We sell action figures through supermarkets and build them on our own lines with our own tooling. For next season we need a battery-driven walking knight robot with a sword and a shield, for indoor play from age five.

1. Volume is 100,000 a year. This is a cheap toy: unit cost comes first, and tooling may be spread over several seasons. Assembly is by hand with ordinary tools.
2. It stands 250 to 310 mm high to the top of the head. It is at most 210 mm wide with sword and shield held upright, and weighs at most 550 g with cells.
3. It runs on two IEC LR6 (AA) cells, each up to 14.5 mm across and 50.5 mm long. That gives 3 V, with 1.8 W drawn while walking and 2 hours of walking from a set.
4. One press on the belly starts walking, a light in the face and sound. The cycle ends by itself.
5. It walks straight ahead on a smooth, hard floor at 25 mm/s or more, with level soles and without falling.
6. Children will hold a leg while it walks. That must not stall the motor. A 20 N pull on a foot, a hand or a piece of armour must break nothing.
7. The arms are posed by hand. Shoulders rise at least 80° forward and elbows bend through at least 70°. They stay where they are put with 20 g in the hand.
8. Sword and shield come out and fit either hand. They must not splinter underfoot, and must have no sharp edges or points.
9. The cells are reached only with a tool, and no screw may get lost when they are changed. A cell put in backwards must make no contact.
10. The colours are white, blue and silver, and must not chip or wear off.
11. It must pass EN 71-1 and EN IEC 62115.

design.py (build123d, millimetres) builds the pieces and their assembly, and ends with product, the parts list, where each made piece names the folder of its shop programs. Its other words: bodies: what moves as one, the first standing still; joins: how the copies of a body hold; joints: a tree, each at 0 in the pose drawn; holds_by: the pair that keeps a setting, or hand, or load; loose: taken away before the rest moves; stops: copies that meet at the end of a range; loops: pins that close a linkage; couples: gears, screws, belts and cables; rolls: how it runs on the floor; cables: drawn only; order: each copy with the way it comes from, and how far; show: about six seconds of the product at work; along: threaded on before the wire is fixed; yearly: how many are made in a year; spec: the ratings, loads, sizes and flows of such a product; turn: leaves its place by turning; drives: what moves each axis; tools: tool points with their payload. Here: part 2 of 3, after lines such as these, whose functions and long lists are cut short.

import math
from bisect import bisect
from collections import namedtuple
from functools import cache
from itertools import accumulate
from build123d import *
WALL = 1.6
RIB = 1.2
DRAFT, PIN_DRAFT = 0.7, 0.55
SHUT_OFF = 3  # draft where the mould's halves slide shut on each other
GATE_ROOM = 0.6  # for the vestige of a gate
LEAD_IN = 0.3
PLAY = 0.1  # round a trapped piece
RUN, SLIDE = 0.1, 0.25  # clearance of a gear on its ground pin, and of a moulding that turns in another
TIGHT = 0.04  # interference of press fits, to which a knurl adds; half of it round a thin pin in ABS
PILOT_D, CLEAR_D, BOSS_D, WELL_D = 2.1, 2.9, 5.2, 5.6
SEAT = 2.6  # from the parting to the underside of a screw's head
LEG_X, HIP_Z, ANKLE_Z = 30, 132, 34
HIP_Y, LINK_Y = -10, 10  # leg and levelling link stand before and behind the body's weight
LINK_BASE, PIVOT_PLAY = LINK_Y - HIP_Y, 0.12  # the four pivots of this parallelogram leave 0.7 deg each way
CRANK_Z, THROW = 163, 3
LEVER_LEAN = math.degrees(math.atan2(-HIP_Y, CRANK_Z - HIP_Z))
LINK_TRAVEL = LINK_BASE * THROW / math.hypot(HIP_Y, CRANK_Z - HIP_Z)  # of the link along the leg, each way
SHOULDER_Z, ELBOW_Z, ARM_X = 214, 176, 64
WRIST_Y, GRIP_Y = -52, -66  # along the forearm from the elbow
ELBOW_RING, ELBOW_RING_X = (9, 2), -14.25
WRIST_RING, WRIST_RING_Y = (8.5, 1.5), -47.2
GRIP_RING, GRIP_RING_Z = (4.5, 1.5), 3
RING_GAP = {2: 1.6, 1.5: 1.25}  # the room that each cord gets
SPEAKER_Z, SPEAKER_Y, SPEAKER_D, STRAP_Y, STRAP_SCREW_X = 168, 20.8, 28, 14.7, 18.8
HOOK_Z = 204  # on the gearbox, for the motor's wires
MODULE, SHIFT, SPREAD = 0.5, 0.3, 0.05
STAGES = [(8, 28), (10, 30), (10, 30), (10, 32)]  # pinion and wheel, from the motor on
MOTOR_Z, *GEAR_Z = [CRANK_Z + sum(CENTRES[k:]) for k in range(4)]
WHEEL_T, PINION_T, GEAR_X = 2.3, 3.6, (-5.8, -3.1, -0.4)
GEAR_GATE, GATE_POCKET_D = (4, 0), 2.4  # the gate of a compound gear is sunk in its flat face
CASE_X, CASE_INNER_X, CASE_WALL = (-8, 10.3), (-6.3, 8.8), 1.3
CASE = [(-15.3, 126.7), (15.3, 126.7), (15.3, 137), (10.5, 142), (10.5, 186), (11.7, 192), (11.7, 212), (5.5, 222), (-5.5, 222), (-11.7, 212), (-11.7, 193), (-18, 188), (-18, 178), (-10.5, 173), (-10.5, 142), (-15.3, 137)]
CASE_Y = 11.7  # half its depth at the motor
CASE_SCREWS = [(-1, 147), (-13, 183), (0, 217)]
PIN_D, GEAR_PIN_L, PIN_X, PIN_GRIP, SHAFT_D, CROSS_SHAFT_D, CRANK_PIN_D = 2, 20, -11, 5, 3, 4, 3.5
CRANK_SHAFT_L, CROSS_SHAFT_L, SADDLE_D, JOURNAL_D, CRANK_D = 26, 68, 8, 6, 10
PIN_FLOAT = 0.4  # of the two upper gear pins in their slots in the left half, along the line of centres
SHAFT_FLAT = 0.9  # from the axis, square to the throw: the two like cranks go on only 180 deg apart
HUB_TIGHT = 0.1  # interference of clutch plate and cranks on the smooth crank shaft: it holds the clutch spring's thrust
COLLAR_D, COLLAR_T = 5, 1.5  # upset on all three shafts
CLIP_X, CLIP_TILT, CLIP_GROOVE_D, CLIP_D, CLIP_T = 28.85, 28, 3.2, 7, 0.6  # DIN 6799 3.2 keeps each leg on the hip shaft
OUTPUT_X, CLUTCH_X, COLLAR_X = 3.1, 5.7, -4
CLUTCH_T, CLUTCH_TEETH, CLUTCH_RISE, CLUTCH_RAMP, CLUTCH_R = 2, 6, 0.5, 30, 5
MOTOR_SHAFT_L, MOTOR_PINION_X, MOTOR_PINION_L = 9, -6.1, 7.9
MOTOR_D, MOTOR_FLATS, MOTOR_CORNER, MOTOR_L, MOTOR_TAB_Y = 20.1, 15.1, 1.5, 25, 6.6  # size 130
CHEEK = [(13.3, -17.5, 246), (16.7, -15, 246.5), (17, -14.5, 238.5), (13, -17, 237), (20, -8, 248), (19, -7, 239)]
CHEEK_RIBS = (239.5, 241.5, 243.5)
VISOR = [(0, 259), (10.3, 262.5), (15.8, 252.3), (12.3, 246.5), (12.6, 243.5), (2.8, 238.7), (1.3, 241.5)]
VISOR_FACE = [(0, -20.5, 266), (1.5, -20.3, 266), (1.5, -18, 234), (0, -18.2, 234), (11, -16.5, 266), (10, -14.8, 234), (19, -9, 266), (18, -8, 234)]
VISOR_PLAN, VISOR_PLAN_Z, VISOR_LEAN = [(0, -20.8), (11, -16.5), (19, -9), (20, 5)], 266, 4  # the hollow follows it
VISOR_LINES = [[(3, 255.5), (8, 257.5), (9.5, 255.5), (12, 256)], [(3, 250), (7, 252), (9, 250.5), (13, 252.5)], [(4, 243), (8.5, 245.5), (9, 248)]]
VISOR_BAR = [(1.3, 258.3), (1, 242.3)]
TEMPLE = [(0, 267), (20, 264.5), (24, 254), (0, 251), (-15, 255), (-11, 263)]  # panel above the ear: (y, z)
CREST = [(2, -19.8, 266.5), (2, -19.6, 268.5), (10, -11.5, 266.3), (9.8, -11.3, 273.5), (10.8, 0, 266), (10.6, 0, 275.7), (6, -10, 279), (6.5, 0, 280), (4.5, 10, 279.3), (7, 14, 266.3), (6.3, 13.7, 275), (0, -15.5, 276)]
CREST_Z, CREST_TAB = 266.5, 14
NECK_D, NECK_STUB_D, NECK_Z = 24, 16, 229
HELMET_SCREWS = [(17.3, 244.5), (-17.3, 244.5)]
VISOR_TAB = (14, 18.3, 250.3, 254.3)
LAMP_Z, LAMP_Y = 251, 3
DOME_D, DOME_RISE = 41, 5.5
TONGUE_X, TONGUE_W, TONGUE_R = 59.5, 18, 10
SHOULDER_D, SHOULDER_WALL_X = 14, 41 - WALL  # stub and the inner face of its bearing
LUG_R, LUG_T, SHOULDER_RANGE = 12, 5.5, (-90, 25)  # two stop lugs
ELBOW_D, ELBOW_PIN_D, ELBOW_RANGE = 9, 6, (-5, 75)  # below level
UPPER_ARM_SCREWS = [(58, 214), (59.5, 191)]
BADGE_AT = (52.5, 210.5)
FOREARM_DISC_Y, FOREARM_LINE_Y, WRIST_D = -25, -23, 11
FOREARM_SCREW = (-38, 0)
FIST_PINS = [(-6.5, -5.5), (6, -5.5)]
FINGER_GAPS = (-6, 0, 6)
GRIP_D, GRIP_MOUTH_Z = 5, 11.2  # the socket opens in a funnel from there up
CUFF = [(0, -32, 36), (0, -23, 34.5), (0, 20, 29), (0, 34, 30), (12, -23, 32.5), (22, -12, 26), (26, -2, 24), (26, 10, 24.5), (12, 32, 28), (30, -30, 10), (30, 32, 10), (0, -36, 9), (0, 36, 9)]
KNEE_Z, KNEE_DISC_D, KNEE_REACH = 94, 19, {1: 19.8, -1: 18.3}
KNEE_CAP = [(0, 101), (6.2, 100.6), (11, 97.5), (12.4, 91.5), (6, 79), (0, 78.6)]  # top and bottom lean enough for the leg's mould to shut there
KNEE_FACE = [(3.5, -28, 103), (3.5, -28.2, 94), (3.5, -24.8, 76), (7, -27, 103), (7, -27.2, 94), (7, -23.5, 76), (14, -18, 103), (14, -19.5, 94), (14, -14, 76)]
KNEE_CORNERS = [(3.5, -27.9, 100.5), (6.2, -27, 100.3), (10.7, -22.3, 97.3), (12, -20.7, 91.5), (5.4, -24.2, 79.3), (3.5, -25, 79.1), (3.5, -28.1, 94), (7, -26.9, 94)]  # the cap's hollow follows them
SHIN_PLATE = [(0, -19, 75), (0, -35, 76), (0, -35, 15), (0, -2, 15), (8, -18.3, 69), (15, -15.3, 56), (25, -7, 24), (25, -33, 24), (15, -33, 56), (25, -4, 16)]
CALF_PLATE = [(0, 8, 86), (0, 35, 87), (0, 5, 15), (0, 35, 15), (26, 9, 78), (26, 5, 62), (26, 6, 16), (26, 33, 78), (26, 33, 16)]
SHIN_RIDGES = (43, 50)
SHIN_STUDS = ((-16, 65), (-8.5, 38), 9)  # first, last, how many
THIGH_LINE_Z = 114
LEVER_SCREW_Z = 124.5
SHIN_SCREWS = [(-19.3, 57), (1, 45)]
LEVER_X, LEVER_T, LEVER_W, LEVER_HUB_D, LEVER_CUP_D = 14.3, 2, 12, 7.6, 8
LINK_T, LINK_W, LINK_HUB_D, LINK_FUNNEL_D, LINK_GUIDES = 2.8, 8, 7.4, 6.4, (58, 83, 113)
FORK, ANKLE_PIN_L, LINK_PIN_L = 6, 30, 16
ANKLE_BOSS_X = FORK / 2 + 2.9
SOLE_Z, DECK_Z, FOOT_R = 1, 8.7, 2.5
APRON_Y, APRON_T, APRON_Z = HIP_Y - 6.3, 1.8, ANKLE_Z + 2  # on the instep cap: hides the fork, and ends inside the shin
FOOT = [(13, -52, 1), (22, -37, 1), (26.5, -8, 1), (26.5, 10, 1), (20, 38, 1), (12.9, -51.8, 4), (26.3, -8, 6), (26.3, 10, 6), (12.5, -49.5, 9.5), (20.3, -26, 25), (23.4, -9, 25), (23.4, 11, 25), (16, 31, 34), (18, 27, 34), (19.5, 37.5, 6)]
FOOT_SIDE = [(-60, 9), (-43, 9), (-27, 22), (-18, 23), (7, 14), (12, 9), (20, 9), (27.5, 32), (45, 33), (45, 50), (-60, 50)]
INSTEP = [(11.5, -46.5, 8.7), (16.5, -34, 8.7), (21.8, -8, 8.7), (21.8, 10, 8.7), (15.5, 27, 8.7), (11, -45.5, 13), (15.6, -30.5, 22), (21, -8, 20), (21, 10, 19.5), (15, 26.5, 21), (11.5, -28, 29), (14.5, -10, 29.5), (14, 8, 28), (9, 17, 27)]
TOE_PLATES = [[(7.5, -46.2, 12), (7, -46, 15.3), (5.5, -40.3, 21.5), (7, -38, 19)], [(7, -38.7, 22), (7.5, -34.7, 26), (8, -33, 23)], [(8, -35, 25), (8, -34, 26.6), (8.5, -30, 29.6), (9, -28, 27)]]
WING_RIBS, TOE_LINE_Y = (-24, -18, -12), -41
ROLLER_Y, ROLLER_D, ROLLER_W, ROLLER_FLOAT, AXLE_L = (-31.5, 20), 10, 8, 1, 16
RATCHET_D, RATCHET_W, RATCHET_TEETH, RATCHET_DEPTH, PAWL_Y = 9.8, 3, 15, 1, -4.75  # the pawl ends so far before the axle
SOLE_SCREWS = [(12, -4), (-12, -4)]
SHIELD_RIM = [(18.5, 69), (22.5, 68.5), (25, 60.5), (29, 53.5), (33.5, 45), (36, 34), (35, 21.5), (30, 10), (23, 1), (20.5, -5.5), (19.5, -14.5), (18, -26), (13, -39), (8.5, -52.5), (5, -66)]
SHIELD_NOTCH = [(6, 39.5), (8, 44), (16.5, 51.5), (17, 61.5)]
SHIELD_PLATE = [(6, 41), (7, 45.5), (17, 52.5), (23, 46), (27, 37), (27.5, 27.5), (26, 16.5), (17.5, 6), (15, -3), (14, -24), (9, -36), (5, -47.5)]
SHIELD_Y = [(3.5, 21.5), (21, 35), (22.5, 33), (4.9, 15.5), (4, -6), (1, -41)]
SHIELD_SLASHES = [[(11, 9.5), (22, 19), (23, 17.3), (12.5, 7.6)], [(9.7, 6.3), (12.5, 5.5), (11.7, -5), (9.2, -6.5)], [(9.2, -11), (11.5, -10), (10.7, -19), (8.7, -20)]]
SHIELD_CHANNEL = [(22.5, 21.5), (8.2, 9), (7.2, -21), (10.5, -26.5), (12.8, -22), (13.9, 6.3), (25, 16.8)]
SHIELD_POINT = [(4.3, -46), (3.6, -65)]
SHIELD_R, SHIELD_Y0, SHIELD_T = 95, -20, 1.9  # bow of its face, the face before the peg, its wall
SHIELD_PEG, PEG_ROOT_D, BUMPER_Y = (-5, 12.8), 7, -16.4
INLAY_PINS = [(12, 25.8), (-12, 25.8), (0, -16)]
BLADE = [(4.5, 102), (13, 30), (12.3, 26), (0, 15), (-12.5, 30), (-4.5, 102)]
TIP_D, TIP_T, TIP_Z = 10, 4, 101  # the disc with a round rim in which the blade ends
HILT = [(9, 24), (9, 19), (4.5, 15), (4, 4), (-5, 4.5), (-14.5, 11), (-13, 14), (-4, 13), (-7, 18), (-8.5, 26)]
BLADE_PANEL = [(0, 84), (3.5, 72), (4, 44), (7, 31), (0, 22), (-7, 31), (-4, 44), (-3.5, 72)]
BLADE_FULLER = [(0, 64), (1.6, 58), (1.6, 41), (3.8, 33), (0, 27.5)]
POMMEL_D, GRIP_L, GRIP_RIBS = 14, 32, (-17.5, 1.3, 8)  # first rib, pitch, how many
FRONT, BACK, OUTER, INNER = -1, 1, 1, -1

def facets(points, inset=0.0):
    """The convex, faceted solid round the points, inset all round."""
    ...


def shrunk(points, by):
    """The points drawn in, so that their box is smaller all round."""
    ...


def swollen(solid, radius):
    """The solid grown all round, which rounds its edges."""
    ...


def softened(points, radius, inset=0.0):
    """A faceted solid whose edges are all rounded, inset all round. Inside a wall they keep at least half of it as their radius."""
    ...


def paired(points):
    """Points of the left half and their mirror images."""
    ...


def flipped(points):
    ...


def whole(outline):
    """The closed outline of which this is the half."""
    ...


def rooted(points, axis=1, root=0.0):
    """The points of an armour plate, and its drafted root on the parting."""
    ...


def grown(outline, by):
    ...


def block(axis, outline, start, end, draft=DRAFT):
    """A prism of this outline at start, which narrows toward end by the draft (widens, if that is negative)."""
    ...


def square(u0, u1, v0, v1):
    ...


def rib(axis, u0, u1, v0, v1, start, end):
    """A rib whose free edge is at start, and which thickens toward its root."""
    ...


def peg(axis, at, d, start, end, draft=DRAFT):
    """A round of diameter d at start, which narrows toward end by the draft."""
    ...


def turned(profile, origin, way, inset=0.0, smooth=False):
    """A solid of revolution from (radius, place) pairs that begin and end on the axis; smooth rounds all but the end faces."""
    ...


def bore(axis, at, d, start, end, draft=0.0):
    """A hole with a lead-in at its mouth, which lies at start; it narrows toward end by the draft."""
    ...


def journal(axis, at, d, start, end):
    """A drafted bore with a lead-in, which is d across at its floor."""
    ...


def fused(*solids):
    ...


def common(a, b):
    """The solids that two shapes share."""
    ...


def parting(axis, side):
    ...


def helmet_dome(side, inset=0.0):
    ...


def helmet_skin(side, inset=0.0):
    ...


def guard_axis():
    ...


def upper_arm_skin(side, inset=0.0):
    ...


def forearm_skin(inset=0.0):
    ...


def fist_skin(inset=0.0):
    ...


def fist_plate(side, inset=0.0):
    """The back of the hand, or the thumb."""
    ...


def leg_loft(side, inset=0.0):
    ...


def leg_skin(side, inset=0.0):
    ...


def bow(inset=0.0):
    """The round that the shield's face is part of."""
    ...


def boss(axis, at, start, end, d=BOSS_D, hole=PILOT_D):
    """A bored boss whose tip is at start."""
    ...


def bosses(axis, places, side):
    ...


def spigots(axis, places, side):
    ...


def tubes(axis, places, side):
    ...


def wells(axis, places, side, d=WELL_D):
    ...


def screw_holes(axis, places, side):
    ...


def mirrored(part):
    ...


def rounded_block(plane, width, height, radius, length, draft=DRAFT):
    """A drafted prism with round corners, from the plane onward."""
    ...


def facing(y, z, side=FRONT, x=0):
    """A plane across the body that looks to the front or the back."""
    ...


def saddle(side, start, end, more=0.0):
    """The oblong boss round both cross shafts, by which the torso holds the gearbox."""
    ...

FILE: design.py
def make_speaker_strap():
    with BuildPart() as strap:
        with BuildSketch():
            SlotCenterToCenter(2 * STRAP_SCREW_X, 7)
            Circle(9)
            Circle(4, mode=Mode.SUBTRACT)
            with GridLocations(2 * STRAP_SCREW_X, 0, 2, 1):
                Circle(CLEAR_D / 2, mode=Mode.SUBTRACT)
        extrude(amount=-1.5)
        with BuildSketch():  # bears on the basket round the magnet, and bows the strap by 0.3
            Circle(8.6)
            Circle(7.2, mode=Mode.SUBTRACT)
        extrude(amount=SPEAKER_Y - 3.1 - STRAP_Y + 0.3, taper=1)
    return strap.part


# ---- Head
def neck_stub():
    r = NECK_STUB_D / 2 + TIGHT / 2
    return turned([(0, NECK_Z - 4.1), (r + 2.5, NECK_Z - 3.6), (r + 2.5, NECK_Z - 2.15), (r, NECK_Z - 2), (r, NECK_Z + 1), (0, NECK_Z + 1)], (0, 0, 0), (0, 0, 1))


def crest_tabs(more=0.0):
    return block("z", square(-CREST_TAB - more, CREST_TAB + more, -2.5 - more, 2.5 + more), CREST_Z - more, CREST_Z + 1.3 + more, 0)


def visor_prism(more=0.0):
    return block("y", grown(whole(VISOR), 0.2 + more), 0 if not more else 1, -26)


def helmet_openings(side):
    return [facets(paired(CREST), -PLAY), crest_tabs(PLAY), peg("z", (0, 0), NECK_STUB_D - 3.4, NECK_Z - 6, NECK_Z + 4, 0)] + [visor_prism(0.1)] * (side == FRONT)


def helmet_ribs(side):
    """Holders of the crest's tabs and of the visor's."""
    _, x1, z0, z1 = VISOR_TAB
    return [r for s in (1, -1) for r in (rib("y", s * 11.8, s * 13.1, CREST_Z - 2, 280, -side, 30 * side), rib("y", s * (x1 - 2), s * 26, z0 + 1.4, z1 - 1.4, -1.3 if side == FRONT else -1, 30 * side))]


def helmet_outside(side):
    """Neck stub with its key, and the raised panels above the ears."""
    r = NECK_STUB_D / 2 + 2
    temples = [[(s * x, y * (1 - 0.02 * x), z) for y, z in TEMPLE for x in (16, 27)] for s in (1, -1)]
    panels = common(helmet_dome(side, -0.6), Compound([facets(t) for t in temples]))
    return [neck_stub(), block("y", square(-r, r, NECK_Z - 2.5, NECK_Z + 0.5), -side, 1.5 * side, 0), *panels]


def make_helmet_front():
    cheeks = [facets(rooted(p, root=1)) for p in (CHEEK, flipped(CHEEK))]
    ribs = [facets([(s * x, y, z + dz) for x, y, dz in ((13.6, -18, 0), (16.6, -15.7, 0), (13.3, -15, 0.8), (13.3, -15, -0.8), (16.7, -13, 0.8), (16.7, -13, -0.8))]) for s in (1, -1) for z in CHEEK_RIBS]
    brow = common(helmet_dome(FRONT, -0.6), block("y", grown(whole(VISOR[:3] + [(13, 247)]), 1.8), -6, -26))
    with BuildPart() as front:
        add(helmet_skin(FRONT))
        add(helmet_outside(FRONT))
        add([*cheeks, *ribs, *brow])
        add(helmet_skin(FRONT, WALL).cut(*bosses("y", HELMET_SCREWS, FRONT), *helmet_ribs(FRONT)), mode=Mode.SUBTRACT)
        split(bisect_by=parting("y", FRONT))
        add(helmet_openings(FRONT), mode=Mode.SUBTRACT)
        add(spigots("y", HELMET_SCREWS, FRONT))
    return front.part


def make_helmet_back():
    at = (0, LAMP_Z)
    lamp_holder = peg("y", at, 8, LAMP_Y - 1.5, 30, -DRAFT).cut(peg("y", at, 5.9, 0, LAMP_Y, 0), peg("y", at, 5.2, 0, 31), block("y", square(-1.2, 1.2, LAMP_Z - 6, LAMP_Z), 0, LAMP_Y + 9))
    with BuildPart() as back:
        add(helmet_skin(BACK))
        add(helmet_outside(BACK))
        add(helmet_skin(BACK, WALL).cut(*tubes("y", HELMET_SCREWS, BACK), *helmet_ribs(BACK), lamp_holder), mode=Mode.SUBTRACT)
        split(bisect_by=parting("y", BACK))
        add([*helmet_openings(BACK), *wells("y", HELMET_SCREWS, BACK), *screw_holes("y", HELMET_SCREWS, BACK)], mode=Mode.SUBTRACT)
    return back.part


def crest_room(inset=1.4):
    return softened(paired([(x, y + 0.6 * (y < 0), z - 5 * (z < CREST_Z + 1)) for x, y, z in CREST]), 2.1, inset)


def make_crest():
    with BuildPart() as crest:
        add(facets(paired(CREST)))
        add(crest_tabs())
        add(crest_room(), mode=Mode.SUBTRACT)
        split(bisect_by=Plane.XY.offset(CREST_Z))
    return crest.part


def visor_skin(inset=0.0):
    face = paired(VISOR_FACE + [(20, 5, 266), (20, 5, 234)])
    return common(facets(face, inset), visor_prism() if not inset else block("y", grown(whole(VISOR[:-1]), 0.2 - inset), 1, -26))[0]


def visor_room(wall=1.3):
    """Follows the facets, with all of its corners round."""
    with BuildPart() as behind:
        with BuildSketch(Plane.XY.offset(VISOR_PLAN_Z)) as across:
            Polygon(*grown(whole(VISOR_PLAN), -wall), align=None)
            fillet(across.vertices(), 5)
        extrude(amount=32, dir=Vector(0, 0, -1).rotate(Axis.X, VISOR_LEAN))
    with BuildPart() as room:
        with BuildSketch(Plane.XZ.offset(-1)) as outline:
            Polygon(*grown(whole(VISOR[:-1]), 0.2 - wall), align=None)
            fillet(outline.vertices(), wall)
        extrude(amount=27, taper=DRAFT)
        add(behind.part, mode=Mode.INTERSECT)
        walls = [e for f in room.faces() if f.bounding_box().max.Y > 0 for e in f.edges()]
        fillet([e for e in walls if e.bounding_box().max.Y < 0], wall / 2)
    return room.part.solid()


def make_visor():
    x0, x1, z0, z1 = VISOR_TAB
    strokes = [grown([a, b, (b[0], b[1] + 0.5), (a[0], a[1] + 0.5)], 0.1) for line in VISOR_LINES for a, b in zip(line, line[1:])]
    lines = fused(*(block("y", p, -8, -24, 0) for s in strokes for p in (s, flipped(s))), block("y", whole(VISOR_BAR), -8, -24, 0))
    with BuildPart() as visor:
        add(visor_skin())
        add(common(lines, facets(paired(VISOR_FACE), -0.35)))  # raised facet lines
        add([block("y", square(s * x0, s * x1, z0, z1), 0, -1.25, 0) for s in (1, -1)])
        add(visor_room(), mode=Mode.SUBTRACT)
    return visor.part


# ---- Arms
def dome_envelope(more=0.0):
    r = DOME_D / 2 + more
    return turned([(0, -3.6 - more), (r + 1.4, -3.1 - more), (r + 1.4, -1.9 + more), (r, -1.8 + more), (r, 3), (0, 3.5)], *guard_axis())


def upper_arm_openings():
    half = TONGUE_W / 2
    return [dome_envelope(PLAY), peg("x", (0, SHOULDER_Z), SHOULDER_D - 5.6, 35, 46, 0), peg("x", (0, ELBOW_Z), ELBOW_D + SLIDE, TONGUE_X - half - 1, TONGUE_X, 0), peg("x", (0, ELBOW_Z), ELBOW_PIN_D + SLIDE, TONGUE_X, TONGUE_X + half + 1, 0)]


def upper_arm_half(side):
    r, x = SHOULDER_D / 2, SHOULDER_WALL_X
    stub = turned([(0, x - 2.75), (r + 2.5, x - 2.35), (r + 2.5, x - 0.35), (r, x - 0.2), (r, 43.5), (0, 43.5)], (0, 0, SHOULDER_Z), (1, 0, 0))
    lugs = [block("y", square(x - 2.8, x - 0.5, SHOULDER_Z + s * LUG_R, SHOULDER_Z + s * (r - 1.5)), -side, LUG_T / 2 * side, 0) for s in (1, -1)]
    webs = [rib("y", 46, 74, 196.3, 196.3 + RIB, -side, 25 * side), rib("y", 50.5, 50.5 + RIB, 197, 222, -side, 25 * side)]  # tie the arm into the shoulder
    (gx, _, gz), (nx, _, nz) = guard_axis()
    keepers = [block("y", [(gx + n * nx - s * d * nz, gz + n * nz + s * d * nx) for d, n in square(19.3, 27, -4.4, -2.9)], -side, 20 * side, -DRAFT) for s in (1, -1)]
    with BuildPart() as half:
        add(upper_arm_skin(side))
        add([stub, *lugs, peg("y", BADGE_AT, 17, 10 * side, 19 * side, 3), peg("y", BADGE_AT, 11.5, 18 * side, 20 * side, 5)])
        with BuildSketch(facing(20 * side, BADGE_AT[1], -side, BADGE_AT[0])):  # slotted like a big screw
            SlotOverall(7, 1.4)
        extrude(amount=0.6, mode=Mode.SUBTRACT)
        add(upper_arm_skin(side, WALL).cut(*(bosses if side == FRONT else tubes)("y", UPPER_ARM_SCREWS, side), *keepers, *webs), mode=Mode.SUBTRACT)
        split(bisect_by=parting("y", side))
        add(upper_arm_openings(), mode=Mode.SUBTRACT)
        if side == FRONT:
            add(spigots("y", UPPER_ARM_SCREWS, side))
        else:
            add(wells("y", UPPER_ARM_SCREWS, side) + screw_holes("y", UPPER_ARM_SCREWS, side), mode=Mode.SUBTRACT)
    return half.part


@cache
def make_left_upper_arm_front():
    return upper_arm_half(FRONT)


@cache
def make_left_upper_arm_back():
    return upper_arm_half(BACK)


def make_right_upper_arm_front():
    return mirrored(make_left_upper_arm_front())


def make_right_upper_arm_back():
    return mirrored(make_left_upper_arm_back())


def make_shoulder_dome():
    r = DOME_D / 2
    with BuildPart() as dome:
        with BuildSketch(Plane.XZ):
            with BuildLine():
                Polyline((r - 1.5, 0.1), (r - 1.4, -3.1), (r + 1.4, -3.1), (r + 1.4, -1.9), (r, -1.9), (r - 0.05, 1))
                TangentArc((0, DOME_RISE), (r - 0.05, 1), tangent=(1, 0))
                Line((0, DOME_RISE), (0, DOME_RISE - 1.5))
                TangentArc((0, DOME_RISE - 1.5), (r - 1.5, 0.1), tangent=(1, 0))
            make_face()
        revolve(axis=Axis.Z)
    return dome.part


def forearm_openings(side):
    """The fork for the upper arm, whose two ends are the elbow's stops, and the bores for the wrist and its ring."""
    def flank(drop, way, along):
        a = math.radians(drop)
        return along * math.sin(a) + way * TONGUE_R * math.cos(a), along * math.cos(a) - way * TONGUE_R * math.sin(a)

    up, down = ELBOW_RANGE
    fork = [flank(up, -1, 30), flank(up, -1, 4), (-11.5, -4), (-6, -11), flank(down, 1, -3), flank(down, 1, 30), (30, 30)]
    reach = TONGUE_X - ARM_X + side * (TONGUE_W / 2 + 0.5)
    r = WRIST_RING[0] / 2 + RING_GAP[WRIST_RING[1]]
    ring_seat = peg("y", (0, 0), 2 * r, WRIST_RING_Y - 1.5, WRIST_RING_Y + 2, 0)
    ramps = block("y", [(-side, -r - 0.9), (3 * side, 1 - r), (3 * side, r - 1), (-side, r + 0.9)], WRIST_RING_Y - 1.4, WRIST_RING_Y + 1.9, 0)  # lead the ring in
    flare = (ARM_X - TONGUE_X + TONGUE_W / 2 + 0.5) * math.tan(math.radians(SHUT_OFF))  # toward the seam, where both halves are alike
    lean = math.degrees(math.atan(flare / abs(reach)))
    return [block("x", grown(fork, flare * (1 + 1 / abs(reach))), -side, reach, lean), peg("y", (0, 0), WRIST_D + SLIDE, WRIST_Y - 2, WRIST_Y + 2.5, 0), ring_seat, ramps]


def forearm_half(side):
    cheek = TONGUE_X - ARM_X + side * (TONGUE_W / 2 + 0.2)
    places, wall = [(0, 0), FOREARM_SCREW], 19.8
    discs = [turned([(0, 13.3), (r + 0.5, 13.3), (r, top), (0, top + 0.4)], (0, FOREARM_DISC_Y, 0), (0, -0.12, 1)).moved(Pos(0, 1.7, 0)) for r, top in ((8.5, 15.2), (5.5, 15.9))]
    stop = rib("x", 6, 13, -16, -6, -side, 20 * side)  # backs the lower end of the fork
    bulkhead = rib("x", WRIST_RING_Y - 1, WRIST_RING_Y + 1, -16, 16, -side, 20 * side)
    with BuildPart() as half:
        add(forearm_skin())
        if side == INNER:  # panel line
            add(block("x", square(FOREARM_LINE_Y - 0.3, FOREARM_LINE_Y + 0.3, -20, 20), -6, -22, -DRAFT).cut(forearm_skin(0.4)), mode=Mode.SUBTRACT)
        add(discs)
        add(forearm_skin(WALL).cut(*(bosses if side == OUTER else tubes)("x", places[1:], side), stop, bulkhead), mode=Mode.SUBTRACT)
        split(bisect_by=parting("x", side))
        add(forearm_openings(side), mode=Mode.SUBTRACT)
        if side == OUTER:  # pivot post, with a cross of ribs as its shoulder
            add([peg("x", (0, 0), ELBOW_PIN_D - 0.1, 0, wall, -DRAFT), rib("x", -5.5, 5.5, -0.6, 0.6, cheek, wall), rib("x", -0.6, 0.6, -5.5, 5.5, cheek, wall)])
            add(peg("x", (0, 0), PILOT_D, 0, 18, PIN_DRAFT), mode=Mode.SUBTRACT)
            add(spigots("x", places, side))
        else:  # pivot tube, with a shoulder for the ring
            add([peg("x", (0, 0), WELL_D + 2 * RIB, 0, cheek, -DRAFT), peg("x", (0, 0), ELBOW_D - 0.1, cheek + 2.8, -16, -PIN_DRAFT), peg("x", (0, 0), ELBOW_D + 4.4, ELBOW_RING_X - RING_GAP[ELBOW_RING[1]] / 2, -16.7, 0)])
            add(wells("x", places, side) + screw_holes("x", places, side), mode=Mode.SUBTRACT)
    return half.part


@cache
def make_left_forearm_outer():
    return forearm_half(OUTER)


@cache
def make_left_forearm_inner():
    return forearm_half(INNER)


def make_right_forearm_outer():
    return mirrored(make_left_forearm_outer())


def make_right_forearm_inner():
    return mirrored(make_left_forearm_inner())


def fist_openings():
    groove = peg("z", (0, 0), GRIP_D + 2 * RING_GAP[GRIP_RING[1]], GRIP_RING_Z - 1, GRIP_RING_Z + 1, 0)
    r = (GRIP_D + SLIDE) / 2
    socket = turned([(0, -16), (r, -16), (r, GRIP_MOUTH_Z), (r + 2, GRIP_MOUTH_Z + 2), (0, GRIP_MOUTH_Z + 2)], (0, 0, 0), (0, 0, 1))
    return [socket, groove, peg("y", (0, 0), WRIST_D - 3.2, 9, 15.5, 0), peg("y", (0, 0), WRIST_RING[0] - 2.8, 15, 23, 0)]


def fist_half(side):
    r, y, neck, lip = WRIST_D / 2, WRIST_Y - GRIP_Y + WALL, WRIST_RING[0] / 2, WRIST_RING_Y - GRIP_Y + 1.1
    wrist = turned([(0, 12), (r, 12), (r, y - 0.1), (r + 1.5, y + 0.05), (r + 1.5, y + 1.6), (neck, y + 1.8), (neck, lip), (neck + 0.65, lip + 0.1), (neck + 0.65, lip + 1.2), (0, lip + 1.4)], (0, 0, 0), (0, 1, 0))
    gaps = [block("x", square(-15, 5, z - 0.35, z + 0.35), -side, 17 * side, -1).cut(fist_skin(0.55)) for z in FINGER_GAPS]
    inside = [rib("x", -14, 14, GRIP_RING_Z + s, GRIP_RING_Z + s * (1 + RIB), -side, 16 * side) for s in (1, -1)]  # the ring lies between these
    inside += [rib("x", *span, GRIP_RING_Z - 1.5, GRIP_RING_Z + 1.5, -side, 16 * side) for span in ((-4.7, -2.6), (-0.6, 0.6), (2.6, 4.7))]  # and these back it
    inside += [rib("x", -4, 4, GRIP_MOUTH_Z - 1.3, GRIP_MOUTH_Z + 0.8, -side, 16 * side)]  # bears the peg under the funnel
    inside += [boss("x", at, 0, 16 * side, 4.2, 2) if side == OUTER else peg("x", at, 3.4, -side, 16 * side, -DRAFT) for at in FIST_PINS]
    with BuildPart() as half:
        add(fist_skin())
        add(gaps, mode=Mode.SUBTRACT)
        add([wrist, fist_plate(side)])
        add(fused(fist_skin(WALL), fist_plate(side, WALL)).cut(*inside), mode=Mode.SUBTRACT)
        split(bisect_by=parting("x", side))
        add(fist_openings(), mode=Mode.SUBTRACT)
        if side == INNER:
            add([peg("x", at, 2 - PLAY, 0, 4, PIN_DRAFT) for at in FIST_PINS])
    return half.part


@cache
def make_left_fist_outer():
    return fist_half(OUTER)


@cache
def make_left_fist_inner():
    return fist_half(INNER)


def make_right_fist_outer():
    return mirrored(make_left_fist_outer())


def make_right_fist_inner():
    return mirrored(make_left_fist_inner())


# ---- Legs
KNEE_CAP_Y = -15  # its open back


def knee_tabs(more=0.0):
    return block("y", square(-3 - more, 3 + more, KNEE_CAP[-1][1] - 2 - more, KNEE_CAP[0][1] + 2 + more), KNEE_CAP_Y + more, KNEE_CAP_Y - 1.2 - more, 0)


def knee_prism(more=0.0):
    return block("y", grown(whole(KNEE_CAP), more), KNEE_CAP_Y + abs(more), -32)


def clip_way(start, end, half):
    """A strip along the way that the hip's clip is pushed in, down from the top of the thigh."""
    return [tuple(Vector(HIP_Y, HIP_Z) + Vector(p).rotate(Axis.Z, -CLIP_TILT))[:2] for p in square(-half, half, start, end)]


def ankle_boss(side):
    return peg("x", (HIP_Y, ANKLE_Z), 6.2, side * ANKLE_BOSS_X, 25 * side, -DRAFT)


def leg_openings(side):
    """The inner half also has a window that holds the link's hub ready for its shaft, and under the belt a slot for the clip."""
    window = rounded_block(Plane((-3, LINK_Y, HIP_Z), (0, 0, 1), (-1, 0, 0)), LINK_HUB_D + 2 * LINK_TRAVEL + 2.1, LINK_HUB_D + 2, LINK_HUB_D, 12, SHUT_OFF + 1)
    slot = block("x", clip_way(12, 24, CLIP_D / 2 + 0.7), 1, RIB - SEAT)
    return [facets(paired(CUFF)).cut(ankle_boss(side)), knee_prism(0.1), knee_tabs(PLAY)] + [window, slot] * (side == INNER)


def lever_sockets(more=0.0):
    """What the lever's hub and screw cup fill in the inner half."""
    face = LEVER_X + LEVER_T - LEG_X
    return [peg("x", (HIP_Y, HIP_Z), LEVER_HUB_D + more, face - 1, -SEAT), peg("x", (0, LEVER_SCREW_Z), LEVER_CUP_D + more, face - 1, -SEAT)]


def leg_half(side):
    (y0, z0), (y1, z1), count = SHIN_STUDS
    studs = [block("x", [(y - 0.5, z - 1.4), (y + 2.3, z), (y + 2.3, z + 1.4), (y - 0.5, z)], 10 * side, 26 * side, 0) for k in range(count) for y, z in [(y0 + (y1 - y0) * k / (count - 1), z0 + (z1 - z0) * k / (count - 1))]]
    ridges = [facets(paired([(0, y, z + dz) for y in (-32, -15) for dz in (1.6, -1.4)] + [(9, y, z + dz) for y in (-31, -15.3) for dz in (0.6, -1.2)] + [(14, -30, z - 1.5), (14, -15.6, z - 1.5)])) for z in SHIN_RIDGES]
    line = block("x", square(-25, 25, THIGH_LINE_Z - 0.3, THIGH_LINE_Z + 0.3), -2 * side, 20 * side, -DRAFT).cut(leg_loft(side, 0.4))
    ankle = side * ANKLE_BOSS_X
    screws = SHIN_SCREWS + [(0, LEVER_SCREW_Z)]
    inside = [rib("x", -30, KNEE_CAP_Y + 2, z - 0.6, z + 0.6, -side, 25 * side) for z in (KNEE_CAP[0][1] + 1, KNEE_CAP[-1][1] - 1)]  # hold the knee cap's tabs
    inside += [rib("x", LINK_Y - 3, 30, z, z + RIB, side * (LINK_T / 2 + 0.25), 25 * side) for z in LINK_GUIDES]
    inside += [ankle_boss(side).cut(journal("x", (HIP_Y, ANKLE_Z), SHAFT_D + PIVOT_PLAY, ankle, (ANKLE_PIN_L / 2 + 0.3) * side), peg("x", (HIP_Y, ANKLE_Z), SHAFT_D - 0.4, ankle, 25 * side, PIN_DRAFT))]
    inside += [rib("x", LINK_Y - 0.6, LINK_Y + 0.6, ANKLE_Z - 3, ANKLE_Z + 3, (LINK_PIN_L / 2 + 0.4) * side, 25 * side)]  # keeps the link's pin in
    inside += [block("x", clip_way(3, 24, RIB / 2), -1 if side == OUTER else RIB - SEAT, 25 * side, -DRAFT)]  # guides the clip
    if side == OUTER:
        depth = CROSS_SHAFT_L / 2 - LEG_X + 0.5
        inside += bosses("x", screws, side) + [peg("x", (HIP_Y, HIP_Z), 7.2, -1, 25, -DRAFT).cut(journal("x", (HIP_Y, HIP_Z), CROSS_SHAFT_D + PIVOT_PLAY, 0, depth), peg("x", (HIP_Y, HIP_Z), CROSS_SHAFT_D - 0.2, 0, 25, PIN_DRAFT))]
    else:
        inside += tubes("x", SHIN_SCREWS, side) + [peg("x", (HIP_Y, HIP_Z), LEVER_HUB_D + 2.2, RIB - SEAT, -25, -DRAFT), peg("x", (0, LEVER_SCREW_Z), LEVER_CUP_D + 2, 2, -25, -DRAFT)]
    room = leg_skin(side, WALL).cut(*inside)
    curves = room.edges().filter_by(GeomType.LINE, reverse=True).filter_by_position(Axis.Y, LINK_Y - 3.5, 30)
    guide_roots = [e for z in LINK_GUIDES for e in curves.filter_by_position(Axis.Z, z - 0.5, z + RIB + 0.5) if e.bounding_box().size.Z < 2 * RIB]
    with BuildPart() as half:
        add(leg_skin(side))
        add(line, mode=Mode.SUBTRACT)
        add(common(leg_loft(side, -0.8), Compound([facets(paired(SHIN_PLATE)), facets(paired(CALF_PLATE))])))  # shin and calf armour
        add(common(leg_loft(side, -1.3), Compound(ridges + studs)))
        add(peg("x", (0, KNEE_Z), KNEE_DISC_D - 7, side * (KNEE_REACH[side] - 0.6), side * 25, -20), mode=Mode.SUBTRACT)
        if side == INNER:  # the socket reaches out to the lever and hides its hub
            add(peg("x", (HIP_Y, HIP_Z), LEVER_HUB_D + 2.4, LEVER_X + LEVER_T - LEG_X + 0.2, -SEAT, -DRAFT))
        add(room.fillet(RIB / 2, guide_roots), mode=Mode.SUBTRACT)
        split(bisect_by=parting("x", side))
        add(leg_openings(side), mode=Mode.SUBTRACT)
        if side == OUTER:
            add(spigots("x", screws, side))
        else:
            add([*wells("x", SHIN_SCREWS, side), *screw_holes("x", screws, side), *lever_sockets(SLIDE), peg("x", (HIP_Y, HIP_Z), CROSS_SHAFT_D + 3 * RUN, 0, -5, 0)], mode=Mode.SUBTRACT)
    return half.part


@cache
def make_left_leg_outer():
    return leg_half(OUTER)


@cache
def make_left_leg_inner():
    return leg_half(INNER)


def make_right_leg_outer():
    return mirrored(make_left_leg_outer())


def make_right_leg_inner():
    return mirrored(make_left_leg_inner())


def knee_cap_skin(inset=0.0):
    return common(facets(paired(KNEE_FACE + [(14, -8, 103), (14, -8, 76)]), inset), knee_prism(-inset))[0]


def knee_cap_room(wall=1.4):
    return softened(rooted(paired(KNEE_CORNERS), root=KNEE_CAP_Y + 3), 2.1, wall)


def make_knee_cap():
    with BuildPart() as cap:
        add(knee_cap_skin())
        add(knee_tabs())
        add(knee_cap_room(), mode=Mode.SUBTRACT)
    return cap.part


@cache
def make_left_leg_lever():
    """In the leg's coordinates. The link's shaft meets the ends of its slot just past the crank's stroke: they are the hip's stops, and take a forced leg off the crank."""
    hip, cup, link = (HIP_Y, HIP_Z), (0, LEVER_SCREW_Z), (LINK_Y, HIP_Z)
    face, lean = LEVER_X - LEG_X, math.radians(LEVER_LEAN)
    with BuildPart() as lever:
        with BuildSketch(Plane.YZ.offset(face)):
            Polygon(hip, cup, link, (2 * math.sin(lean), CRANK_Z + 2 * math.cos(lean)), align=None)
            offset(amount=LEVER_W / 2)
            with Locations((0, CRANK_Z)):
                SlotCenterToCenter(2 * THROW + 0.6, CRANK_PIN_D + SLIDE, rotation=90 - LEVER_LEAN, mode=Mode.SUBTRACT)
            with Locations(link):
                SlotOverall(CROSS_SHAFT_D + 2 * LINK_TRAVEL + 0.15, CROSS_SHAFT_D + 0.45, rotation=90, mode=Mode.SUBTRACT)
        extrude(amount=LEVER_T)
        chamfer([e for slot in lever.faces().sort_by(Axis.X)[0].inner_wires() for e in slot.edges()], LEAD_IN)
        add([peg("x", hip, LEVER_HUB_D, face + 1, -SEAT), peg("x", cup, LEVER_CUP_D, face + 1, -SEAT)])
        add([bore("x", hip, CROSS_SHAFT_D + SLIDE, mouth, (face - SEAT) / 2, PIN_DRAFT) for mouth in (face, -SEAT)], mode=Mode.SUBTRACT)
        add([peg("x", cup, WELL_D - 0.2, -SEAT - 1.5, face - 1, -DRAFT), peg("x", cup, CLEAR_D, face, 0, 0)], mode=Mode.SUBTRACT)
    return lever.part


def make_right_leg_lever():
    return mirrored(make_left_leg_lever())


def make_levelling_link():
    """Its top hub reaches out through the thigh's wall, and ends in a funnel for the shaft."""
    length, reach = HIP_Z - ANKLE_Z, LEG_X - LEVER_X - LEVER_T - 0.4
    r, mouth = (CROSS_SHAFT_D + PIVOT_PLAY) / 2, LINK_FUNNEL_D / 2
    with BuildPart() as link:
        with BuildSketch():
            with Locations((0, length / 2)):
                SlotCenterToCenter(length, LINK_W, rotation=90)
        extrude(amount=LINK_T / 2, both=True)
        add([peg("z", (0, 0), LINK_W - 0.4, 0, s * FORK / 2) for s in (1, -1)])  # hub that fills the foot's fork
        add(peg("z", (0, length), LINK_HUB_D, reach, 0, -DRAFT))
        Hole((SHAFT_D + PIVOT_PLAY) / 2)
        add(turned([(0, -LINK_T), (r, -LINK_T), (r, LINK_T / 2), (r + 0.1, reach - 1.8), (mouth, reach), (mouth, reach + 1), (0, reach + 1)], (0, length, 0), (0, 0, 1)), mode=Mode.SUBTRACT)
    return link.part


# ---- Feet
DECK_T = 1.6


def plan(points, z):
    return whole([(x, y) for x, y, level in points if level == z])


def sunk(points, z):
    """The points, with those on the level z carried on below it."""
    return [(x, y, level - 4 * (level == z)) for x, y, level in paired(points)]


def foot_skin(inset=0.0):
    return softened(sunk(FOOT, SOLE_Z), FOOT_R, inset)


def instep_skin(inset=0.0):
    return softened(sunk(INSTEP, DECK_Z), 3.5, inset)


def foot_room(inset=WALL):
    """The hollow under the deck, and the one in the heel, both with round corners."""
    core = facets(shrunk(sunk(FOOT, SOLE_Z), FOOT_R))
    low = block("z", square(-40, 40, -60, 50), -2, DECK_Z - FOOT_R, 0)
    heel = block("z", square(-30, 30, 27.2 + FOOT_R, 50), 0, 24 - FOOT_R, 1.5)
    return fused(*(swollen(common(core, room)[0], FOOT_R - inset) for room in (low, heel)))

def foot_windows():
    """The step in each roller's window is the pawl: its teeth catch under the deck there."""
    half, front, step = ROLLER_W / 2 + 0.6, -ROLLER_D / 2 - ROLLER_FLOAT, ROLLER_W / 2 - RATCHET_W + 0.6
    window = [(-half, front), (step, front), (step, PAWL_Y), (half, PAWL_Y), (half, ROLLER_D / 2), (-half, ROLLER_D / 2)]
    rollers = [block("z", [(u, y + v) for u, v in window], 5, 11, 0) for y in ROLLER_Y]
    return rollers + [peg("z", at, CLEAR_D, 5, 11, 0) for at in SOLE_SCREWS]


def fork_holes(reach=10):
    """Both pins are pressed in."""
    r, mouth = (SHAFT_D - TIGHT) / 2, FORK / 2 + 2.7
    profile = [(0, -8), (r, -8), (r, mouth - LEAD_IN), (r + LEAD_IN, mouth), (r + LEAD_IN, reach), (0, reach)]
    return [turned(profile, (0, y, ANKLE_Z), (1, 0, 0)) for y in (HIP_Y, LINK_Y)]


def make_foot():
    lug = [(x, y, z) for (x0, x1), past, z in (((0, 2.8), 4.4, DECK_Z - 0.5), ((0.3, 2.5), 4, ANKLE_Z + 2), ((0.35, 2.45), 2, ANKLE_Z + 4)) for x in (FORK / 2 - 0.2 + x0, FORK / 2 + 0.2 + x1) for y in (HIP_Y - past, LINK_Y + past)]
    notch = block("x", [(HIP_Y + 3.5, ANKLE_Z + 5), (HIP_Y + 6.5, DECK_Z + 5), (LINK_Y - 6.5, DECK_Z + 5), (LINK_Y - 3.5, ANKLE_Z + 5)], -8, 8, 0)
    toe_line = block("z", square(-30, 30, TOE_LINE_Y - 0.5, TOE_LINE_Y + 0.5), 0, 20, -DRAFT).cut(foot_skin(0.5))
    ribs = common(foot_skin(-0.5), Compound([block("z", square(-30, 30, y - 1.1, y + 1.1), SOLE_Z, 15, 2) for y in WING_RIBS]))
    with BuildPart() as foot:
        add([foot_skin(), *ribs])
        split(bisect_by=Plane.XY.offset(SOLE_Z))
        add([toe_line, block("x", FOOT_SIDE, -30, 30, 0), block("z", grown(plan(INSTEP, DECK_Z), 0.1), DECK_Z, 40, -DRAFT)], mode=Mode.SUBTRACT)
        add([facets(p).cut(notch) for p in (lug, flipped(lug))])  # the fork for ankle and link
        deck = foot.faces().filter_by(Plane.XY).sort_by(SortBy.AREA).filter_by_position(Axis.Z, DECK_Z - 0.1, DECK_Z + 0.1)[0]
        fillet([e for root in deck.inner_wires() for e in root.edges()], DECK_T / 2)
        add(foot_room(), mode=Mode.SUBTRACT)
        add([block("z", square(s * (ROLLER_W / 2 + 1), s * (ROLLER_W / 2 + 3), y - 3, y + 2), DECK_Z - 1, (ROLLER_D + PIN_D) / 2) for s in (1, -1) for y in ROLLER_Y])  # the axles roll on these
        add(foot_windows() + fork_holes(), mode=Mode.SUBTRACT)
    return foot.part


def fork_window():
    return block("z", square(-6.6, 6.6, HIP_Y - 4.8, LINK_Y + 4.8), 20, 33, 0)


def make_instep_cap():
    with BuildPart() as cap:
        add(instep_skin())
        add([facets(rooted(paired(p), 2, DECK_Z + 1)) for p in TOE_PLATES])
        add(block("z", square(-7, 7, APRON_Y - APRON_T / 2, APRON_Y + APRON_T / 2), 27, APRON_Z))
        add(instep_skin(WALL).cut(*(boss("z", at, DECK_Z - 0.1, 35) for at in SOLE_SCREWS)), mode=Mode.SUBTRACT)
        add(block("z", plan(INSTEP, DECK_Z), DECK_Z, 40), mode=Mode.INTERSECT)
        add(fork_window(), mode=Mode.SUBTRACT)
    return cap.part


def sole_windows():
    return [block("z", square(-ROLLER_W / 2 - 0.3, ROLLER_W / 2 + 0.3, y - ROLLER_D / 2 - ROLLER_FLOAT, y + ROLLER_D / 2), 0, 3, 0) for y in ROLLER_Y]


def make_sole_plate():
    under = DECK_Z - DECK_T
    with BuildPart() as sole:
        with BuildSketch(Plane.XY.offset(SOLE_Z)) as outline:
            Polygon(*grown(plan(FOOT, SOLE_Z), -WALL - 0.75), align=None)
            fillet(outline.vertices(), 3)
        extrude(amount=1.5, dir=(0, 0, 1))
        add([peg("z", at, WELL_D + 2 * RIB, under, 2, -DRAFT) for at in SOLE_SCREWS])
        add([rib("z", s * (ROLLER_W / 2 + 0.4), s * (AXLE_L / 2 + 1.4), y - 2.3 - ROLLER_FLOAT, y + 2.3, ROLLER_D / 2 + 0.8, 2) for s in (1, -1) for y in ROLLER_Y])  # axle cradles
        add([block("z", square(-AXLE_L / 2 - 0.2, AXLE_L / 2 + 0.2, y - PIN_D / 2 - ROLLER_FLOAT, y + PIN_D / 2), (ROLLER_D - PIN_D) / 2 - 0.2, under, 0) for y in ROLLER_Y], mode=Mode.SUBTRACT)
        add(sole_windows(), mode=Mode.SUBTRACT)
        add([p for at in SOLE_SCREWS for p in (peg("z", at, WELL_D, under - 1.5, 0, -DRAFT), peg("z", at, CLEAR_D, 0, DECK_Z, 0))], mode=Mode.SUBTRACT)
    return sole.part


def make_roller():
    """A smooth tread, and beside it saw teeth whose steep flanks look up at the front."""
    tip, root, pitch = RATCHET_D / 2, RATCHET_D / 2 - RATCHET_DEPTH, 360 / RATCHET_TEETH
    with BuildPart() as roller:
        with BuildSketch(Plane.XY.offset(-ROLLER_W / 2)):
            Circle(ROLLER_D / 2)
        extrude(amount=ROLLER_W - RATCHET_W)
        with BuildSketch(Plane.XY.offset(ROLLER_W / 2 - RATCHET_W)):
            Polygon(*[Vector(r, 0).rotate(Axis.Z, k * pitch + a) for k in range(RATCHET_TEETH) for r, a in ((root, 0), (tip, 0), (tip, 5))], align=None)
        extrude(amount=RATCHET_W)
        Hole(PIN_D / 2 + RUN)
    return roller.part


# ---- Shield and sword
def shield_prism(inset=0.0):
    with BuildPart() as prism:
        with BuildSketch(Plane.XZ.offset(6)) as outline:
            Polygon(*grown(whole(SHIELD_NOTCH + SHIELD_RIM), -inset), align=None)
            fillet([v for v in outline.vertices() if -55 < v.Y < 64 and abs(v.X) > 21.5 - 1.5 * inset], 18)
        extrude(amount=18, dir=(0, -1, 0), taper=1)
    return prism.part.solid()


def peg_root():
    """The peg flares into its arm, inside the fist's funnel."""
    return [(GRIP_D / 2, GRIP_MOUTH_Z + 0.1), (PEG_ROOT_D / 2, GRIP_MOUTH_Z + 0.2 + (PEG_ROOT_D - GRIP_D) / 2)]


def peg_window():
    """Lets the mould reach the front of the peg; the inlay covers it."""
    low, high = SHIELD_PEG
    window = block("y", grown(whole([(GRIP_D / 2, low), *peg_root(), (PEG_ROOT_D / 2, high + 1)]), 0.05), 0, SHIELD_Y0 - 5, -SHUT_OFF)
    return common(window, rib("y", -9, 9, low - 5, high + 0.4, 0, SHIELD_Y0 - 5))[0]


def make_shield():
    (low, high), r = SHIELD_PEG, PEG_ROOT_D / 2
    plate = common(bow(-1.2).cut(bow(1)), block("y", whole(SHIELD_PLATE), -12, -23, 3))
    point = common(bow(-0.6).cut(bow(1)), block("y", whole(SHIELD_POINT), -17, -23, 3))
    channels = [block("y", hand(SHIELD_CHANNEL), -10, -25, 0).cut(*(block("y", hand(p), -9, -26, 0) for p in SHIELD_SLASHES)) for hand in (list, flipped)]
    recess = grown(whole(SHIELD_Y[:-1] + [(SHIELD_Y[-1][0], SHIELD_Y[-1][1] - GATE_ROOM)]), 0.1)  # the inlay is gated at its point
    arm = common(block("y", square(0.15 - r, r - 0.15, low, high + 5), r + 0.2, SHIELD_Y0 + 1, -SHUT_OFF), rib("y", -9, 9, high + 0.3, high + 2.5, r + 0.2, SHIELD_Y0 + 1))
    with BuildPart() as shield:
        add(common(shield_prism(), bow().cut(bow(4.5))))
        add(plate + point)
        add(shield_prism(), mode=Mode.INTERSECT)
        add(common(shield_prism(WALL), bow(SHIELD_T)), mode=Mode.SUBTRACT)
        add([prism.cut(bow(-0.4)) for prism in (block("y", recess, -10, -25, 0), *channels)], mode=Mode.SUBTRACT)
        add([*arm, rib("y", -0.8, 0.8, high + 1, high + 8, r, SHIELD_Y0 + 1)])
        add(rib("y", -0.8, 0.8, low - 8, low + 1, BUMPER_Y, SHIELD_Y0 + 1))  # meets the knuckles when the point is pushed
        add([peg_window(), *(peg("y", at, PIN_D, -10, -25, 0) for at in INLAY_PINS)], mode=Mode.SUBTRACT)
        add(turned([(0, low), (GRIP_D / 2 - 0.6, low + 0.1), (GRIP_D / 2, low + 1), *peg_root(), (r, high + 1), (0, high + 1.3)], (0, 0, 0), (0, 0, 1)))  # fits either fist
    return shield.part


def shield_inlay(staked):
    """With its pins as moulded, or as they are staked over behind the shield."""
    stud, head, rise = PIN_D - RUN, 3.2, 0.8
    with BuildPart() as inlay:
        add(common(bow(-1.6).cut(bow(-0.4)), block("y", whole(SHIELD_Y), -10, -25, 0)))
        for x, z in INLAY_PINS:
            back = SHIELD_Y0 + SHIELD_T + x * x / SHIELD_R / 2
            add(peg("y", (x, z), stud, back - SHIELD_T - 0.9, back + rise * (1 if staked else (head / stud) ** 2), 0))
            if staked:
                add(common(peg("y", (x, z), head, back - 1, back + rise, 0), bow(SHIELD_T)))
    return inlay.part


def make_shield_inlay():
    return shield_inlay(True)


def make_sword():
    ridge = [(s * t, 0, z) for s in (1, -1) for t, z in ((1.8, 28), (1.8, 16), (0.9, 101))]
    rim = [(TIP_D / 2 - TIP_T / 2 * (1 - math.cos(a)), TIP_T / 2 * math.sin(a)) for a in (k * math.pi / 6 for k in range(-3, 4))]
    raised = [(s * (2.2 - (z - 22) / 80 - abs(y) / 9), y, z) for y, z in BLADE_PANEL for s in (1, -1)]
    (first, pitch, count), r = GRIP_RIBS, GRIP_D / 2
    ribs = [(r - sink, first + k * pitch + dz) for k in range(count) for sink, dz in ((0, -0.3), (0.2, 0), (0, 0.3))]
    with BuildPart() as sword:
        add(facets([(s * 0.5, y, z) for y, z in BLADE for s in (1, -1)] + ridge))  # its edges are blunt: a toy
        add(turned([(0, -TIP_T / 2), *rim, (0, TIP_T / 2)], (0, 0, TIP_Z), (1, 0, 0), smooth=True))
        add(facets(raised))
        add(block("x", whole(BLADE_FULLER), -3, 3, 0).cut(facets(raised, 0.3)), mode=Mode.SUBTRACT)
        with BuildSketch(Plane.YZ):
            Polygon(*HILT, align=None)
        extrude(amount=1.3, both=True)
        add([peg("x", (0, 0), POMMEL_D, 0, s * 3.7, 4) for s in (1, -1)])
        add([peg("x", (0, 0), POMMEL_D - 6.5, s * 1.5, s * 5, -12) for s in (1, -1)], mode=Mode.SUBTRACT)
        add(turned([(0, -GRIP_L), (r - 0.6, 0.1 - GRIP_L), (r, 1 - GRIP_L), *ribs, (r, -6), (0, -5.5)], (0, 0, 0), (0, 0, 1)))
    return sword.part


# ---- Gearbox and drive, whose round pieces lie about z
def case_prism(side, inset, depth):
    with BuildPart() as prism:
        with BuildSketch(Plane.YZ) as outline:
            Polygon(*grown(CASE, -inset), align=None)
            fillet(outline.vertices(), 3 - inset / 2)
        extrude(amount=depth, dir=(side, 0, 0), taper=DRAFT)
        if inset == CASE_WALL:
            fillet(prism.faces().sort_by(Axis.X)[-1 if side > 0 else 0].edges(), CASE_WALL / 2)
    return prism.part.solid()


def motor_can(plane, length, more=0.0, draft=0.0, nose=0.0):
    """nose rounds its edge on the plane."""
    with BuildPart() as can:
        with BuildSketch(plane) as outline:
            Circle(MOTOR_D / 2 + more)
            Rectangle(MOTOR_D + 9, MOTOR_FLATS + 2 * more, mode=Mode.INTERSECT)
            fillet(outline.vertices().filter_by(lambda v: abs(v.Y) > 1), MOTOR_CORNER + more)
        extrude(amount=length, taper=draft)
        if nose:
            fillet(can.faces().sort_by(Axis(plane.origin, plane.z_dir))[0].edges(), nose)
    return can.part.solid()


def case_holes(side):
    """The cross shafts are pressed in from the left, until their collars seat."""
    face = LEVER_X - 0.1 - COLLAR_T * (side > 0)
    holes = [hole for y in (HIP_Y, LINK_Y) for hole in (peg("x", (y, HIP_Z), CROSS_SHAFT_D + 0.3, 0, side * (face - 2.9)), bore("x", (y, HIP_Z), CROSS_SHAFT_D - TIGHT, side * face, side * (face - 3.4)))]
    holes += [peg("x", (0, CRANK_Z), JOURNAL_D + 1.5 * RUN, 5 * side, 12 * side, 0)]
    return holes + ([peg("x", (y, HIP_Z), COLLAR_D + 0.3, face, LEVER_X, -DRAFT) for y in (HIP_Y, LINK_Y)] if side > 0 else [peg("x", (0, MOTOR_Z), 6.2, -5, CASE_X[0] - 0.5, 0)])


def pin_ends(side):
    """The faces of the bosses between which the three gears run."""
    return [(x + WHEEL_T + PINION_T + 0.15 if side > 0 else x - 0.15, z) for x, z in zip(GEAR_X, GEAR_Z)]


def pin_float(side, z):
    return PIN_FLOAT if side > 0 and z != GEAR_Z[-1] else 0


def pin_slot(z, d, start, end):
    """An upright slot with a lead-in, which is d across at its floor."""
    mouth, width = Plane((start, 0, z), (0, 0, 1), (1, 0, 0)), d + 2 * (end - start) * math.tan(math.radians(PIN_DRAFT))
    return fused(*(rounded_block(mouth, w + PIN_FLOAT, w, w, depth, draft) for w, depth, draft in ((width, end - start, PIN_DRAFT), (width + 2 * LEAD_IN, 2 * LEAD_IN, 45))))


def pin_seats(side):
    """The gear pins are pressed to the floor of their holes in the right half, and slip into the left: the lowest into a round hole,
    the others into slots, which bear the tooth force and take up what the two halves shrink differently."""
    floor, d = PIN_X + GEAR_PIN_L + PLAY if side > 0 else PIN_X + PIN_GRIP, PIN_D + 0.02
    seats = [pin_slot(z, d, x, floor) if pin_float(side, z) else journal("x", (0, z), d, x, x + side * max(abs(floor - x), 0.5)) for x, z in pin_ends(side)]
    return seats + [peg("x", (0, z), PIN_D - TIGHT / 2, PIN_X, floor + 1, 0) for z in GEAR_Z if side < 0]


def case_half(side):
    outer, inner = abs(CASE_X[side > 0]), abs(CASE_INNER_X[side > 0])
    inside = [peg("x", (0, z), 4 + pin_float(side, z), x, 12 * side, -DRAFT) for x, z in pin_ends(side)]
    inside += (tubes if side > 0 else bosses)("x", CASE_SCREWS, side)
    seat = Plane((CASE_X[0], 0, MOTOR_Z), (0, 1, 0), (-1, 0, 0))
    hook = [(-CASE_Y + out, HOOK_Z + up) for out, up in ((0.6, -2), (-2.3, -2), (-2.3, 3), (-1.1, 3), (-1.1, -0.8), (0.6, -0.8))]
    pocket = block("x", square(HIP_Y + 3.8, LINK_Y - 3.8, HIP_Z - 2.5, HIP_Z + 2.5), side * (inner + 1.4), 16 * side, -DRAFT)
    with BuildPart() as half:
        add(case_prism(side, 0, outer))
        add(case_prism(side, CASE_WALL, inner).cut(*inside), mode=Mode.SUBTRACT)
        add(saddle(side, outer - 0.5, LEVER_X - 0.1, 0.05))
        add(pocket.fillet(CASE_WALL / 2, pocket.edges()), mode=Mode.SUBTRACT)
        if side < 0:
            pin_bosses = [peg("x", (0, z), 4.4, 0.5 - outer, PIN_X - RIB) for z in GEAR_Z]
            sleeve = fused(motor_can(seat, 8, 1.5, 1.5), pin_bosses[0]).cut(motor_can(seat, 9, -TIGHT / 2, nose=CASE_WALL / 2), motor_can(seat.offset(3), 6, PLAY, -1.5))
            add([sleeve, *pin_bosses[1:], peg("x", (0, CRANK_Z), JOURNAL_D + 3, -outer, -CASE_X[1])])
            add(spigots("x", CASE_SCREWS, side))
        else:
            add(block("x", hook, 0, 4))
            add(wells("x", CASE_SCREWS, side) + screw_holes("x", CASE_SCREWS, side), mode=Mode.SUBTRACT)
        add(case_holes(side) + pin_seats(side), mode=Mode.SUBTRACT)
    return half.part


def make_gearbox_left():
    return case_half(1)


def make_gearbox_right():
    return case_half(-1)


def teeth(count, pinion):
    """An involute outline. A wheel has a tooth on +x, a pinion a gap."""
    shift, pitch, angle = SHIFT if pinion else -SHIFT, MODULE * count / 2, math.radians(20)
    base, tip, root = pitch * math.cos(angle), pitch + MODULE * (shift + (0.85 if pinion else 1)), pitch + MODULE * (shift - 1.25)
    involute = lambda a: math.tan(a) - a
    half = lambda r: (math.pi / 2 + 2 * shift * math.tan(angle)) / count - 0.012 / pitch + involute(angle) - involute(math.acos(min(base / r, 1)))
    start, edges = max(base, root), []
    for k in range(count):
        at = lambda r, way, step=0: Vector(r, 0).rotate(Axis.Z, 360 * (k + step + pinion / 2) / count + way * math.degrees(half(r)))
        for way in (-1, 1):
            edges.append(Edge.make_three_point_arc(at(start, way), at((start + tip) / 2, way), at(tip, way)))
            edges += [Edge.make_line(at(root, way), at(start, way))] if start > root else []
        edges += [Edge.make_line(at(tip, -1), at(tip, 1)), Edge.make_line(at(root, 1), at(root, -1, 1))]
    return Face(Wire(edges))


def make_motor_pinion():
    with BuildPart() as pinion:
        extrude(teeth(STAGES[0][0], True), amount=MOTOR_PINION_L, dir=(0, 0, 1))
        add(peg("z", (0, 0), PIN_D - TIGHT, 0, CASE_X[0] + MOTOR_SHAFT_L - MOTOR_PINION_X, 0), mode=Mode.SUBTRACT)  # pressed on to the floor of its bore
    return pinion.part


def compound_gear(stage):
    with BuildPart() as gear:
        extrude(teeth(STAGES[stage][1], False), amount=WHEEL_T, dir=(0, 0, 1))
        extrude(teeth(STAGES[stage + 1][0], True), amount=WHEEL_T + PINION_T, dir=(0, 0, 1))
        add([bore("z", (0, 0), PIN_D + RUN, mouth, 3) for mouth in (0, WHEEL_T + PINION_T)], mode=Mode.SUBTRACT)
        add(peg("z", GEAR_GATE, GATE_POCKET_D, 0, GATE_ROOM, 20), mode=Mode.SUBTRACT)
    return gear.part


def make_first_gear():
    return compound_gear(0)


def make_middle_gear():
    return compound_gear(1)


# Gears, clutch and pivots are greased. With the spring's 17 N, and the friction of the gear's teeth and bore as it slides,
# the clutch lets go at 0.07 to 0.10 N m (friction 0.1 to 0.2), and at 0.17 if it runs dry; the motor stalls at 0.22
def clutch_ridges(z, reach):
    """Radial ridges with flat ramps."""
    foot = 0.15 + (CLUTCH_RISE + 0.1) / math.tan(math.radians(CLUTCH_RAMP))
    ridge = block("x", [(-foot, z - 0.1), (foot, z - 0.1), (0.15, z + CLUTCH_RISE), (-0.15, z + CLUTCH_RISE)], *reach, 0)
    return [ridge.rotate(Axis.Z, 360 * k / CLUTCH_TEETH) for k in range(CLUTCH_TEETH)]


def make_output_gear():
    with BuildPart() as gear:
        extrude(teeth(STAGES[3][1], False), amount=CLUTCH_X - OUTPUT_X, dir=(0, 0, 1))
        add(clutch_ridges(CLUTCH_X - OUTPUT_X, (CLUTCH_R - 1.7, CLUTCH_R)))
        Hole((SHAFT_D + RUN) / 2)
    return gear.part


def flatted_bore(mouth, end):
    """A press fit on the crank shaft and its flat, with a lead-in."""
    flat = SHAFT_FLAT - HUB_TIGHT / 2
    key = block("x", [(flat + LEAD_IN, mouth), (flat, mouth + LEAD_IN), (flat, end + 1), (3, end + 1), (3, mouth)], -3, 3, 0)
    return bore("z", (0, 0), SHAFT_D - HUB_TIGHT, mouth, end).cut(key)


def make_clutch_plate():
    """Pressed on to the step where the shaft's flat ends, which sets the spring."""
    hub = CASE_INNER_X[1] - CLUTCH_X - 0.15
    with BuildPart() as plate:
        add([peg("z", (0, 0), 2 * CLUTCH_R + 2, 0, CLUTCH_T, 0), peg("z", (0, 0), 7.5, CLUTCH_T, hub)])
        add([*clutch_ridges(0, (CLUTCH_R - 1.9, CLUTCH_R + 1.2)), flatted_bore(0, hub + 1)], mode=Mode.SUBTRACT)
    return plate.part


SPRING_WIRE, SPRING_D, SPRING_FREE = 0.7, 4.8, 9


def coil(d, wire, length):
    with BuildPart() as spring:
        with BuildSketch():
            Circle(d / 2)
            Circle(d / 2 - wire, mode=Mode.SUBTRACT)
        extrude(amount=length)
    return spring.part


def make_clutch_spring():
    return coil(SPRING_D, SPRING_WIRE, OUTPUT_X - COLLAR_X)
